**Background**

The flapper in a gravity toilet tank hardens and leaks after a few years, and householders replace it themselves. We want a spare toilet flapper for the common 2 in flush valve. Many buyers also want to save water, so they must be able to set how much each flush uses.

**Goals**

- Seal under 200 mm of water, even when the flapper lands 3 mm off centre.
- Open with a pull of no more than 6 N at that depth.
- Swing open at least 60°, stay open once the handle is released, then shut unaided.
- Let the user set the closing level by hand, over at least 30 mm of water, in steps no coarser than 0.3 litre in a tank of 600 cm² plan area.
- Survive a 20 N tug from an impatient user.
- Last five years at 20 flushes a day in cold, chlorinated water.

**Constraints**

- Flush valve: bore 50 mm; flat seat ring somewhere between 54 and 62 mm in diameter.
- Hinge pegs: 5 to 6.5 mm in diameter, on an axis 57.5 mm from the outlet's centre and 6.4 mm above the seat. Their working lengths are centred 43 mm apart, either side of an overflow tube 25 to 30 mm in diameter that stands on the same axis.
- Trip lever: a 3 to 4 mm hole, 200 to 250 mm above the seat. The connection must adjust to suit.
- Fitting and setting need no tools.
- Mass no more than 50 g.
- 300,000 a year. This is a cheap product, and cost weighs heavily in every choice.
- The maker is a moulder of small plumbing spares. It moulds one material at a time, and assembles by hand with pliers and simple jigs.

---

**What the water and the tube ask for**

Water 200 mm deep presses with 1.96 kPa. On a 58 mm seat that is 1.96 kPa × 2,640 mm² = 5.2 N, and on the widest ring, 62 mm, it is 5.9 N. With at most 0.35 N of weight, a pull at the disc's centre would need about 6.3 N, over the 6 N limit. So I pull beyond the centre, opposite the hinge. With the chain 23.2 mm past the centre, its lever is 80.7 mm against 57.5 mm for the water, a ratio of 1.4, and the worst opening pull falls to about 4.5 N. It also peels the far edge up first, which lets the water under.

The disc has two masters. It must cover a 62 mm ring when it lands off centre, and the overflow tube must not stop it before 60°. At 76 mm it reaches 7 mm past the ring and, if fully round, touches a 1 in tube at about 63°. An 82 mm disc would touch at about 57°. I take 76 mm.

On a 30 mm tube even that disc would stop at about 55° if fully round, and the dome's shoulder at about 59°. So beside the tube the rim is cut back to a flat, 35 mm from the centre, and a slope above it shaves the dome's shoulder, where 2 mm of wall remains. At 60° the flat's upper edge stands 22.5 mm × cos 60° + 4.6 mm × sin 60° = 15.2 mm from the tube's axis, and the slope 15.5 mm. Both clear the tube's radius of 15 mm.

**One soft piece, or a frame with a seal**

A rigid frame with a separate soft seal would give firm hinge eyes, but it needs two mouldings and a hand operation to join them. A single moulding in soft thermoplastic rubber seals with its own underside, and its arms stretch over the pegs without tools. I choose SEBS of about 60 Shore A, in a chlorine-proof grade filled so that it sinks.

Softness has to be paid for in shape. The disc is 2.5 mm thick, and eight ribs run out from the dome across the edge of the bore, so that the water doesn't dish the disc into the outlet. The hinge holes are 7.8 mm, loose on every peg in the range, so the disc settles on the seat and not on its hinge. Soft arms also let it drift sideways. A rounded plug under the disc, 40 mm across at the top and 36 mm deep, limits that drift to 5 mm in the 50 mm bore, which still leaves 2 mm of cover outside the widest ring, except at the flat. As it swings out, the plug passes the bore's far lip with 3.4 mm to spare, or 2 mm with all the play on a 5 mm peg.

A solid plug would fill the 36 cm³ that I keep hollow. At a density above 1 that adds more than 36 g and breaks the 50 g limit. So plug and dome share one chamber, with a wall of 2 mm in the plug and a 13 mm neck that drains it.

**What decides when it shuts**

The cheapest way to keep a flapper open is air trapped in the plug, but that gives one fixed flush. A dial that bleeds the air would adjust it, at the price of another moulding and a seal. A float on the lifting chain does the job in plain sight: the flapper stays up until the water drops to the float, and moving the float changes the flush.

The chain sets the step. Size 6 ball chain has 3.2 mm beads at a pitch of 4.4 mm, and 4.4 mm × 600 cm² = 0.26 litre. Chain with 4.8 mm beads and the same 1 mm disc between them would step at least 5.8 mm, or 0.35 litre, which is too coarse.

The float is a foam cylinder, 40 mm in diameter and 20 mm high, with a 4 mm bore that the beads drop through. It displaces 24.9 cm³ and lifts 0.24 N. On a shut flapper that equals 0.34 N at the disc's centre, far too little to unseat it. Two slit polyethylene discs, snapped sideways onto links, shut the float in. Five links measure 22 mm, so the discs stand 21 mm apart face to face and the float has 1 mm of play.

Air left in the plug would spoil this: 36 cm³ lifts 0.35 N, more than the float. A 4 mm vent, centred 5 mm below the sealing face on the chain's side, is near the top of the open plug and lets it flood. A small pocket stays in the dome's corner, about 1 cm³ by my estimate. With the flapper shut, the vent is below the seal and leaks nothing.

**Getting 20 N into soft rubber**

A bead pulled against a 2.5 mm hole would bear on only 3 mm². At 20 N that is over 6 MPa, and this rubber would let it through. So the hole in the lug's roof is 3.4 mm, which the chain drops through freely, and a 7 mm stainless washer under the roof carries the bead. It bears on 29 mm², at 0.7 MPa. The roof is 3.5 mm thick, so the shear round the washer's edge is 20 N / 77 mm² = 0.26 MPa. I estimate that it pulls through at about 37 N; samples must confirm it.

At the other end a clip of 1 mm spring wire hooks into the lever. The hook's load line is 3.4 mm off the shank, so 20 N × 3.4 mm / 0.098 mm³ gives 690 MPa in bending, about 720 MPa with the direct pull, against a yield of about 1,200 MPa. Its eye is 2.4 mm inside, too small for a bead, and springs over any link, which sets the length.

**Getting the plug off its core**

At 300,000 a year the body earns an injection mould with slides. The mould parts on a small step 1.8 mm above the sealing face, so no flash reaches the seal, and the gate is in a dimple on the dome. Two slides form the hinge holes and one forms the lug's pocket, which is why the pocket opens to the front. The chamber forms on a turned mandrel. Its widest part is 36 mm and the neck is 13 mm, so the neck must stretch to 2.8 times its size as air blows the body off. That is the boldest demand on the compound. A trial mould must show that the neck comes off untorn and recovers; if it doesn't, the neck must be wider. The vent is punched afterwards, since a moulded one would lose the air.

The washer is blanked from strip, the float sliced from foam rod and pierced, the retainers moulded in a flat two-plate tool, and the clip bent on a wire former. Only the chain is bought, as stainless 304 on spools, cut to 57 beads.

**Order at the bench**

The chain drops through the float, then down through the lug's roof and out of the pocket's mouth. There the slotted washer goes round the first link and is pinched shut with pliers, and the chain draws it back under the roof. A retainer snaps on at each end of the float, and the clip goes on near the free end.

**Checking against the brief**

- Seal 3 mm off centre: covered, with 4 mm left outside a 62 mm ring, or 1 mm at the flat. Tightness at 200 mm is to be tested.
- Opening pull: met, about 4.5 N on the widest seat.
- Swing of 60°: met with the holes centred on the pegs, at about 61° on a 30 mm tube and more on a 1 in one. On 5 mm pegs the play may let the rim touch the 30 mm tube at about 56°, and though the disc has room to shift back and swing on, 60° isn't shown there. It must be tried on those pegs; if it sticks, the slope beside the tube has to go about 1 mm deeper and run out through the flat's upper edge, with the chamber's shoulder drawn in as much to keep its wall. The flat itself must stay at 35 mm, for the seal's sake. The flat costs some cover: on a 62 mm ring, a drift of more than 4 mm could leak on the hinge side. If samples drift that far, a 42 mm plug would stop them at 4 mm.
- Staying open and shutting unaided: to be tested in a tank.
- Closing level: met. Steps are 0.26 litre, and from its first setting, with the lower disc on the twelfth link, the float can go down nine links, 40 mm.
- 20 N tug: the clip stays below yield, and the chain breaks at about 200 N. The lug's roof and the arms' eyes are to be tested. If the user keeps pulling with the flapper against the tube, the tube acts as a fulcrum and loads the arms with more than 20 N. On a 30 mm tube the rim pushes with up to 20 N × 36 mm / 17 mm = 42 N, which with the pull makes about 46 N on the two eyes. The chain then also drags the roof toward the lug's open front. Both must be tested in that position, and thickened if they tear.
- Five years in chlorinated water, with 36,500 flushes: to be tested.
- Valve and pegs: met. The arms leave 38.8 mm between them for the tube.
- Lever 200 to 250 mm up: met. The chain and clip reach about 280 mm.
- No tools: met in layout. A retainer should pull off with about 8 N, an estimate. Its slit may take a slight set each time, so repeated resetting is to be tested.
- Mass: met, about 35 g.
- Cost: not costed. The body's mould, with three slides and air ejection, is the dear item.

design.py (build123d, millimetres) builds the pieces and their assembly, and ends with product, the parts list, where each made piece names the folder of its shop programs. Its other words: bodies: what moves as one, the first standing still; joins: how the copies of a body hold; joints: a tree, each at 0 in the pose drawn; holds_by: the pair that keeps a setting, or hand, or load; loops: pins that close a linkage; order: each copy with the way it comes from, and how far; show: about six seconds of the product at work; stands: false if it is held, hung or bolted down; mounted: what a wall, door or bench holds; set: formed after fitting; slack: loose by nature, but captive; hosted: borne by the machine named in part_of; part_of: the larger machine; in_place: wound, tied or threaded where it sits; carries: the load of its use; yearly: how many are made in a year; spec: the ratings, loads, sizes and flows of such a product.

FILE: design.py
"""Toilet flapper for a 2 in flush valve, with ball chain, float and lever clip."""
from math import radians, sqrt, tan

from build123d import *


# Body. Its origin is the middle of the sealing face, which covers the 54 to 62 seat ring of a 2 in flush valve.
DRAFT, EDGE_R = 1.5, 0.6
DISC_D, DISC_T = 76, 2.5
RIM_CUT = 35  # to the flat beside the overflow tube, which lets the flapper swing to OPEN on a 30 tube
LEDGE_H, LEDGE_W = 1.8, 0.5  # the step round the rim and behind the arms, where the mould parts
DOME_D, DOME_H, SHOULDER_H, SHOULDER_R = 42, 14.8, 12, 6
GATE_D, GATE_DIMPLE_D, GATE_DIMPLE_DEPTH = 1.5, 4, 0.4
BULB_D, BULB_H, BULB_SIDE, BULB_R = 40, 36, 5, 37.5  # swings clear of the flush valve's 50 bore
NECK_D, NECK_H = 16, 2.5
WALL, NECK_BORE, NECK_LAND, NECK_R = 2, 13, 3.5, 2  # air chamber
VENT_D, VENT_DEPTH = 4, 5  # below the seal on the lug's side: the open bulb floods, so the float alone times the flush
RIBS, RIB_T, RIB_H, RIB_ROOT, RIB_TIP = 8, 1.5, 7.4, 19, 32
ARM_SPACING, ARM_T, ARM_H = 43, 4.2, 12.3  # astride the flush valve's 1 in overflow tube
ARM_ROOT, ARM_KNEE, ARM_END, ARM_CORNER_R, ARM_EDGE_R = 27, 54.5, 67.5, 2, 1.4
PIVOT_X, PIVOT_Z, PIVOT_D = 57.5, 6.4, 7.8  # runs on the flush valve's 5 to 6.5 pegs
LUG_W, LUG_H, LUG_REACH, LUG_EDGE_R, PAD_W, PAD_H = 11, 13.5, 28.5, 0.8, 11.5, 2.8
POCKET_W, POCKET_BACK, ROOF_T = 7.5, 19.5, 3.5
ANCHOR_X, DIMPLE_D, DIMPLE_DEPTH = -23.2, 7, 0.5
ANCHOR_D = 3.4  # the chain drops through

# Washer, pinched shut behind the chain's first bead. It bears under the lug's roof
WASHER_D, WASHER_T, WASHER_HOLE, WASHER_GAP = 7, 0.61, 1, 0.2

# Size 6 ball chain. PITCH is that of the taut chain; where it is slack, the links slide into the beads.
BEAD_D, PITCH, LINK_D = 3.2, 4.4, 0.6
SHELL_T, BEAD_HOLE, HEAD_D, HEAD_T = 0.2, 1.6, 1.8, 0.2

# Float, and the slit discs that hold it between two links
FLOAT_D, FLOAT_H, FLOAT_LINKS = 40, 20, 5
FLOAT_BORE = 4  # the chain drops through
RETAINER_D, RETAINER_T, FLAT_D, RIM_T, RIM_R = 23, 1, 12, 0.5, 0.5  # flat in the middle, and crowned down to a thin rim
SEAT_X = -2  # the chain lies at the slit's end, just past the centre
SLIT_W, MOUTH_W, MOUTH_DEPTH, MOUTH_R = 0.7, 3, 1.5, 2
SEAT_D, THROAT_X, THROAT_W = 0.7, -0.5, 0.45  # the throat springs over a link and keeps it in the seat

# Clip, for the 3 to 4 holes of a trip lever. Its bends, from the eye's tail to the hook's tip: (straight before, angle, radius, side).
WIRE_D, EYE_R, FLARE_R, HOOK_R, SHANK, TIP = 1, 1.7, 2, 3.4, 29, 2.5
CLIP_BENDS = [(2, 75, FLARE_R, 1), (1, 230, EYE_R, -1), (SHANK, 198, HOOK_R, -1), (4.5, 40, FLARE_R, 1)]

SEAL_Z, LIE = 49, BEAD_D / 2
ANCHOR = Vector(ANCHOR_X, 0, SEAL_Z + LUG_H - ROOF_T - WASHER_T)
FLOAT_WAY, SLIT_TURN, CLIP_TILT = (-0.03, -0.14, -1), -42, (-13, -11, -5)
ARCH_LINKS, TRAIL_LINKS = 10, 37
ARCH = [(-23.5, -2, 66), (-25.5, -4.5, 68.5), (-28, -7.5, 69), (-32.5, -12, 64.5), (-36, -14, 57), (-39, -14.5, 45.5)]
TRAIL = [(-41.5, -18.5, 12), (-39.5, -21, 6), (-35, -26.5, 2.5), (-31, -33.5, LIE), (-26, -41, LIE), (-20.5, -52, LIE),
         (-15, -58.5, LIE), (-9.5, -69, LIE), (-4.5, -75.5, LIE), (2.5, -77, LIE), (9, -73.5, LIE), (11.5, -66, LIE),
         (7, -57.5, LIE), (-2, -49.5, LIE), (-7, -44, LIE), (-10, -37, 2.5), (-10.5, -33, 3.2)]
FREE_END = [(-9.5, -29.5, 2.2), (-8, -26, LIE)]

OPEN = 60
DROOP_BEADS, DROOP, COIL_BEADS, UNCOIL = range(17, 24), -14, range(37, 47), -23

UP, LEAN = (0, 0, 1), tan(radians(DRAFT))
STANDING = (Align.CENTER, Align.CENTER, Align.MIN)


def make_arm():
    with BuildPart() as arm:
        with BuildSketch(Plane.XZ) as side:
            back = ARM_END - LEDGE_W
            Polygon((ARM_ROOT, 0), (back, 0), (back, ARM_H), (ARM_KNEE, ARM_H), (ARM_ROOT, DISC_T), align=None)
            fillet(side.vertices().group_by(Axis.Y)[-1], ARM_CORNER_R)
        extrude(amount=ARM_T, both=True)
        with BuildSketch(Plane.YZ):
            Trapezoid(ARM_T, 2 * ARM_H, 90 - DRAFT, align=(Align.CENTER, Align.MIN))
        extrude(amount=ARM_END, mode=Mode.INTERSECT)
        flanks = arm.faces().sort_by(SortBy.AREA)[-2:]
        fillet([edge for flank in flanks for edge in flank.edges() if edge.center().Z > DISC_T], ARM_EDGE_R)
        with BuildSketch(Plane.YZ.offset(ARM_END)):
            Trapezoid(ARM_T, LEDGE_H, 90 - DRAFT, align=(Align.CENTER, Align.MIN))
        extrude(amount=-ARM_T)
        with Locations(Plane.XZ * Pos(PIVOT_X, PIVOT_Z)):
            Hole(PIVOT_D / 2)
    return arm.part


def make_rib():
    with BuildPart() as rib:
        with BuildSketch(Plane.YZ.offset(RIB_ROOT)) as section:
            Trapezoid(RIB_T, RIB_H, 90 - DRAFT, align=(Align.CENTER, Align.MIN))
            fillet(section.vertices().group_by(Axis.Y)[-1], RIB_T / 3)
        slope = Vector(RIB_TIP - RIB_ROOT, 0, DISC_T - RIB_H)
        extrude(amount=slope.length + RIB_T, dir=slope)
        split(bisect_by=Plane.XY.offset(LEDGE_H))
    return rib.part


def make_pocket():
    """The room under the lug's roof, open to the front."""
    with BuildPart() as pocket:
        with BuildSketch(Plane.YZ.offset(-POCKET_BACK)) as section:
            with Locations((0, PAD_H)):
                Rectangle(POCKET_W, LUG_H - ROOF_T - PAD_H, align=(Align.CENTER, Align.MIN))
            fillet(section.vertices().group_by(Axis.Y)[-1], LUG_EDGE_R)
        extrude(amount=-DISC_D)
    return pocket.part


def make_chamber():
    """The air chamber in bulb and dome, which drains through the neck."""
    crown, shoulder = (0, DOME_H - DISC_T), (BULB_D / 2 - WALL - (SHOULDER_H - WALL + BULB_SIDE) * LEAN, SHOULDER_H - WALL)
    belly, neck = (BULB_D / 2 - WALL, -BULB_SIDE), (NECK_BORE / 2, NECK_LAND - BULB_H)
    with BuildPart() as chamber:
        with BuildSketch(Plane.XZ) as half:
            with BuildLine():
                TangentArc(crown, shoulder, tangent=(1, 0))
                Line(shoulder, belly)
                RadiusArc(belly, neck, BULB_R - WALL)
                Polyline(neck, (NECK_BORE / 2, -BULB_H), (0, -BULB_H), crown)
            make_face()
            for corner, radius in (shoulder, SHOULDER_R - WALL), (neck, NECK_R):
                fillet(half.vertices().sort_by_distance(corner)[0], radius)
        revolve(axis=Axis.Z)
    return chamber.part


def make_relief():
    """The room for the overflow tube at OPEN: a flat on the rim, with the mould's step, and a slope that shaves the dome's shoulder."""
    top = LEDGE_H + (RIM_CUT - LEDGE_W) / tan(radians(OPEN))
    with BuildPart() as relief:
        with BuildSketch(Plane.XZ):
            Polygon((RIM_CUT, -DISC_T), (DISC_D, -DISC_T), (DISC_D, top), (0, top), (RIM_CUT - LEDGE_W, LEDGE_H), (RIM_CUT, LEDGE_H), align=None)
        extrude(amount=DISC_D / 2, both=True)
    return relief.part


def make_body(vented=True):
    arm, rib, pocket, chamber, relief = make_arm(), make_rib(), make_pocket(), make_chamber(), make_relief()
    crown, shoulder, rim = (0, DOME_H), (DOME_D / 2 - SHOULDER_H * LEAN, SHOULDER_H), (DISC_D / 2 - LEDGE_W, DISC_T)
    belly, neck, lip = (BULB_D / 2 - BULB_SIDE * LEAN, -BULB_SIDE), (NECK_D / 2, NECK_H - BULB_H), (NECK_D / 2, -BULB_H)
    with BuildPart() as body:
        # Chain lug, and the pad that runs from it to the rim
        with BuildSketch():
            Rectangle(LUG_REACH, LUG_W, align=(Align.MAX, Align.CENTER))
        extrude(amount=LUG_H, taper=DRAFT)
        fillet([edge for edge in body.edges() if edge.center().Z > DISC_T and edge.center().X < -WALL], LUG_EDGE_R)
        with BuildSketch():
            Rectangle(DISC_D, PAD_W, align=(Align.MAX, Align.CENTER))
            Circle(DISC_D / 2, mode=Mode.INTERSECT)
        extrude(amount=PAD_H)
        fillet(body.edges().filter_by(GeomType.CIRCLE).filter_by_position(Axis.Z, PAD_H, PAD_H).sort_by(Axis.X)[0], EDGE_R)
        # Dome, disc, bulb and neck
        with BuildSketch(Plane.XZ) as half:
            with BuildLine():
                TangentArc(crown, shoulder, tangent=(1, 0))
                Polyline(shoulder, (DOME_D / 2, DISC_T), rim, (rim[0], LEDGE_H), (DISC_D / 2, LEDGE_H), (DISC_D / 2, 0), (BULB_D / 2, 0), belly)
                RadiusArc(belly, neck, BULB_R)
                Polyline(neck, lip, (0, -BULB_H), crown)
            make_face()
            for corner, radius in (shoulder, SHOULDER_R), (rim, EDGE_R), (lip, EDGE_R):
                fillet(half.vertices().sort_by_distance(corner)[0], radius)
        revolve(axis=Axis.Z)
        add([chamber, pocket, relief], mode=Mode.SUBTRACT)
        if vented:
            with Locations(Plane((-BULB_D / 2, 0, -VENT_DEPTH), z_dir=(-1, 0, 0))):
                Hole(VENT_D / 2, 2 * WALL)
        # Ribs and hinge arms
        with PolarLocations(0, RIBS):
            add(rib)
        with GridLocations(0, ARM_SPACING, 1, 2):
            add(arm)
        # Dimples round the gate's stub and the chain's hole
        for x, z, d, depth in (0, DOME_H, GATE_DIMPLE_D, GATE_DIMPLE_DEPTH), (ANCHOR_X, LUG_H, DIMPLE_D, DIMPLE_DEPTH):
            with Locations((x, 0, z - depth)):
                Sphere(d * d / 8 / depth + depth / 2, align=STANDING, mode=Mode.SUBTRACT)
        with Locations((0, 0, DOME_H - WALL)):
            Cylinder(GATE_D / 2, WALL, align=STANDING)
        with Locations((ANCHOR_X, 0, LUG_H)):
            Hole(ANCHOR_D / 2, ROOF_T)
    return body.part


def make_washer(d=WASHER_D, throat=WASHER_GAP, mouth=WASHER_GAP):
    with BuildPart() as washer:
        with BuildSketch():
            Circle(d / 2)
            Circle(WASHER_HOLE / 2, mode=Mode.SUBTRACT)
            Polygon((0, -throat / 2), (d / 2, -mouth / 2), (d / 2, mouth / 2), (0, throat / 2), align=None, mode=Mode.SUBTRACT)
        extrude(amount=WASHER_T)
    return washer.part


def make_float():
    with BuildPart() as foam:
        Cylinder(FLOAT_D / 2, FLOAT_H, align=STANDING)
        Hole(FLOAT_BORE / 2)
    return foam.part


def make_retainer():
    r = RETAINER_D / 2
    jaw = [(SEAT_X, SEAT_D / 2), (THROAT_X, THROAT_W / 2), (r - MOUTH_DEPTH, SLIT_W / 2), (r, MOUTH_W / 2)]
    with BuildPart() as retainer:
        with BuildSketch(Plane.XZ) as half:
            with BuildLine():
                TangentArc((FLAT_D / 2, RETAINER_T), (r, RIM_T), tangent=(1, 0))
                Polyline((r, RIM_T), (r, 0), (0, 0), (0, RETAINER_T), (FLAT_D / 2, RETAINER_T))
            make_face()
            fillet(half.vertices().sort_by_distance((r, RIM_T))[0], RIM_R)
        revolve(axis=Axis.Z)
        with BuildSketch() as slit:
            Polygon(*[(x, -y) for x, y in jaw], *jaw[::-1], align=None)
            fillet(slit.vertices().group_by(Axis.X)[-2], MOUTH_R)
        extrude(amount=RETAINER_T, mode=Mode.SUBTRACT)
        with Locations((SEAT_X, 0)):
            Hole(SEAT_D / 2)
    return retainer.part


def clip_wire():
    """The clip's centre line. The eye's centre is the origin, and the shank runs along +x."""
    at, way = Vector(), Vector(1, 0).rotate(Axis.Z, -sum(angle * side for _, angle, _, side in CLIP_BENDS[:2]))
    bends = []
    with BuildLine() as line:
        for straight, angle, radius, side in CLIP_BENDS:
            leg = Line(at, at + way * straight)
            bends.append(JernArc(leg @ 1, way, radius, angle * side))
            at, way = bends[-1] @ 1, bends[-1] % 1
        Line(at, at + way * TIP)
    return line.wire().translate(-bends[1].arc_center)


def make_clip():
    wire = clip_wire()
    with BuildPart() as clip:
        with BuildSketch(Plane(wire @ 0, z_dir=wire % 0)):
            Circle(WIRE_D / 2)
        sweep(path=wire)
    return clip.part


def make_bead():
    with BuildPart() as bead:
        Sphere(BEAD_D / 2)
        Sphere(BEAD_D / 2 - SHELL_T, mode=Mode.SUBTRACT)
        Hole(BEAD_HOLE / 2)
    return bead.part


def make_link():
    """A wire with a head at each end. In the taut chain the heads bear on the beads' shells."""
    span = PITCH - sqrt((BEAD_D - 2 * SHELL_T) ** 2 - HEAD_D ** 2)
    with BuildPart() as link:
        Cylinder(LINK_D / 2, span)
        with Locations((0, 0, span / 2), (0, 0, -span / 2 - HEAD_T)):
            Cylinder(HEAD_D / 2, HEAD_T, align=STANDING)
    return link.part


def lay_chain():
    """The beads' centres, from the anchor under the lug's roof to the free end."""
    beads = [ANCHOR + (0, 0, k * PITCH - sqrt(BEAD_D ** 2 - BEAD_HOLE ** 2) / 2) for k in (0, 1)]

    def drape(links, *points):
        curve = Spline(beads[-1], *points)
        beads.extend(curve @ ((k + 1) / links) for k in range(links))

    drape(ARCH_LINKS, *ARCH)
    for _ in range(FLOAT_LINKS + 1):
        beads.append(beads[-1] + Vector(FLOAT_WAY).normalized() * (FLOAT_H + RETAINER_T) / FLOAT_LINKS)
    drape(TRAIL_LINKS, *TRAIL)
    return beads + [Vector(point) for point in FREE_END]


BEADS = lay_chain()
WAYS = [(b - a).normalized() for a, b in zip(BEADS, BEADS[1:])]
UPPER, LOWER, EYE = 1 + ARCH_LINKS, 1 + ARCH_LINKS + FLOAT_LINKS, len(WAYS) - len(FREE_END)  # the links that carry retainers and clip


def on_bead(i):
    """Bead i, with its holes turned evenly toward both its links."""
    return Plane(BEADS[i], z_dir=WAYS[max(i - 1, 0)] + WAYS[min(i, len(WAYS) - 1)]).location


def on_link(i, along=0):
    """So far from the middle of link i, with z toward the lug and x to the right."""
    middle = Plane((BEADS[i] + BEADS[i + 1]) / 2, x_dir=Vector(1, 0, 0) - WAYS[i] * WAYS[i].X, z_dir=-WAYS[i])
    return middle.offset(along).location


FLOAT_TOP = on_link(UPPER, -RETAINER_T / 2) * Rot(0, 0, SLIT_TURN)
FLOAT_FOOT = FLOAT_TOP * Pos(0, 0, -FLOAT_H)
CLIP_EYE = on_link(EYE) * Rot(*CLIP_TILT)

if __name__ == "__main__":
    retainer, bead, link = make_retainer(), make_bead(), make_link()
    assembly = Compound(children=[
        Pos(0, 0, SEAL_Z) * make_body(),  # Body-1
        Pos(ANCHOR) * make_washer(),  # Washer-1
        FLOAT_FOOT * make_float(),  # Float-1
        FLOAT_TOP * Pos(-SEAT_X, 0) * retainer,  # Retainer-1
        FLOAT_FOOT * Pos(-SEAT_X, 0) * Rot(180, 0, 0) * retainer,  # Retainer-2
        CLIP_EYE * make_clip(),  # Clip-1
        *[on_bead(i) * bead for i in range(len(BEADS))],  # Chain bead
        *[on_link(i) * link for i in range(len(WAYS))],  # Chain link
    ])

BEAD = [f"Chain bead-{i + 1}" for i in range(len(BEADS))]
LINK = [f"Chain link-{i + 1}" for i in range(len(WAYS))]
BALL_CHAIN = {"bought": "ball chain size 6, 3.2 mm beads, stainless steel 304", "material": "stainless steel 304", "finish": "stainless steel"}

SWIVELS = [i for i in range(1, EYE + 1) if not UPPER < i <= LOWER]
CUTS = [0, *SWIVELS, len(BEADS)]
SEGMENTS = {f"link {a}" if a else "flapper": BEAD[a:b] + LINK[a:b] for a, b in zip(CUTS, CUTS[1:])}
SEGMENTS["flapper"] += ["Body-1", "Washer-1"]
SEGMENTS[f"link {UPPER}"] += ["Float-1", "Retainer-1", "Retainer-2"]

AFLOAT = {f"bead {i}.tilt": DROOP for i in DROOP_BEADS} | {f"bead {i}.lean": 0 for i in DROOP_BEADS}
AFLOAT |= {f"bead {i}.turn": UNCOIL for i in COIL_BEADS}

product = {
    "name": "Toilet flapper with chain float",
    "yearly": 300000,
    "pieces": {
        "Body": {"folder": "body", "material": "TPE", "finish": "black plastic"},  # SEBS of 60 Shore A, chlorine-proof and filled to sink
        "Washer": {"folder": "washer", "material": "stainless steel 304", "finish": "stainless steel", "set": True},
        "Float": {"folder": "float", "material": "foam", "finish": "#ede348 foam"},  # closed-cell polyethylene
        "Retainer": {"folder": "retainer", "material": "HDPE", "finish": "#e9dfc8 plastic"},
        "Clip": {"folder": "clip", "material": "stainless spring steel 301", "finish": "stainless steel"},
        "Chain bead": BALL_CHAIN,
        "Chain link": BALL_CHAIN,
    },
    "bodies": {"clip": ["Clip-1"], **SEGMENTS},
    "joins": [["Retainer-1", LINK[UPPER], "snap"], ["Retainer-2", LINK[LOWER], "snap"], ["Float-1", "Retainer-2", "rests"]],
    "joints": [
        # The arms' holes turn on the flush valve's pegs. The stops are the toilet's too: the seat at 0, the widest overflow tube just past OPEN.
        {"name": "swing", "type": "hinge", "on": "clip", "moves": "flapper", "at": [PIVOT_X, 0, SEAL_Z + PIVOT_Z], "axis": [0, 1, 0],
         "range": [0, OPEN], "hosted": True, "holds_by": "load"},
        # In the water the float keeps the chain below it taut, and the rest hangs slack.
        *[{"name": f"bead {i}", "type": "ball", "on": before, "moves": f"link {i}", "at": BEADS[i], "axis": UP, "slack": i > LOWER}
          for before, i in zip(SEGMENTS, SWIVELS)],
    ],
    # The chain turns in the clip's eye, held by the bead on each side. The eye also tilts and shifts between them
    "loops": [{"between": [f"link {EYE}", "clip"], "at": BEADS[i], "axis": WAYS[EYE]} for i in (EYE, EYE + 1)],
    "order": [
        {"put": ["Body-1"]},
        {"put": ["Float-1"], "from": [-1, 0, 0], "travel": FLOAT_D},
        {"put": BEAD + LINK, "in_place": "threaded"},
        {"put": ["Washer-1"], "from": [-1, 0, 0], "travel": LUG_REACH},  # pinched shut in front of the lug, then drawn in by the chain
        {"put": ["Retainer-1", "Retainer-2"], "from": -FLOAT_TOP.x_axis.direction, "travel": FLOAT_D},
        {"put": ["Clip-1"], "in_place": "opened"},  # its eye's mouth is sprung sideways over a link
    ],
    "show": [
        {"move": {**AFLOAT, "swing": 0}, "seconds": 1.2},
        {"move": {"swing": OPEN}, "seconds": 1.2},
        {"move": {"swing": OPEN}, "seconds": 1.4},
        {"move": {"swing": 0}, "seconds": 2.2},
    ],
    "stands": False,
    "mounted": ["Body-1"],
    "part_of": "toilet flush valve",
    "carries": [{"on": ["Body-1"], "newtons": 5.2}],  # 200 mm of water on a 58 seat
    "spec": {"grams": 35, "loads": [{"on": "Clip-1", "newtons": 20, "way": CLIP_EYE.x_axis.direction}]},  # rated pull; 3.7 N opens it
}
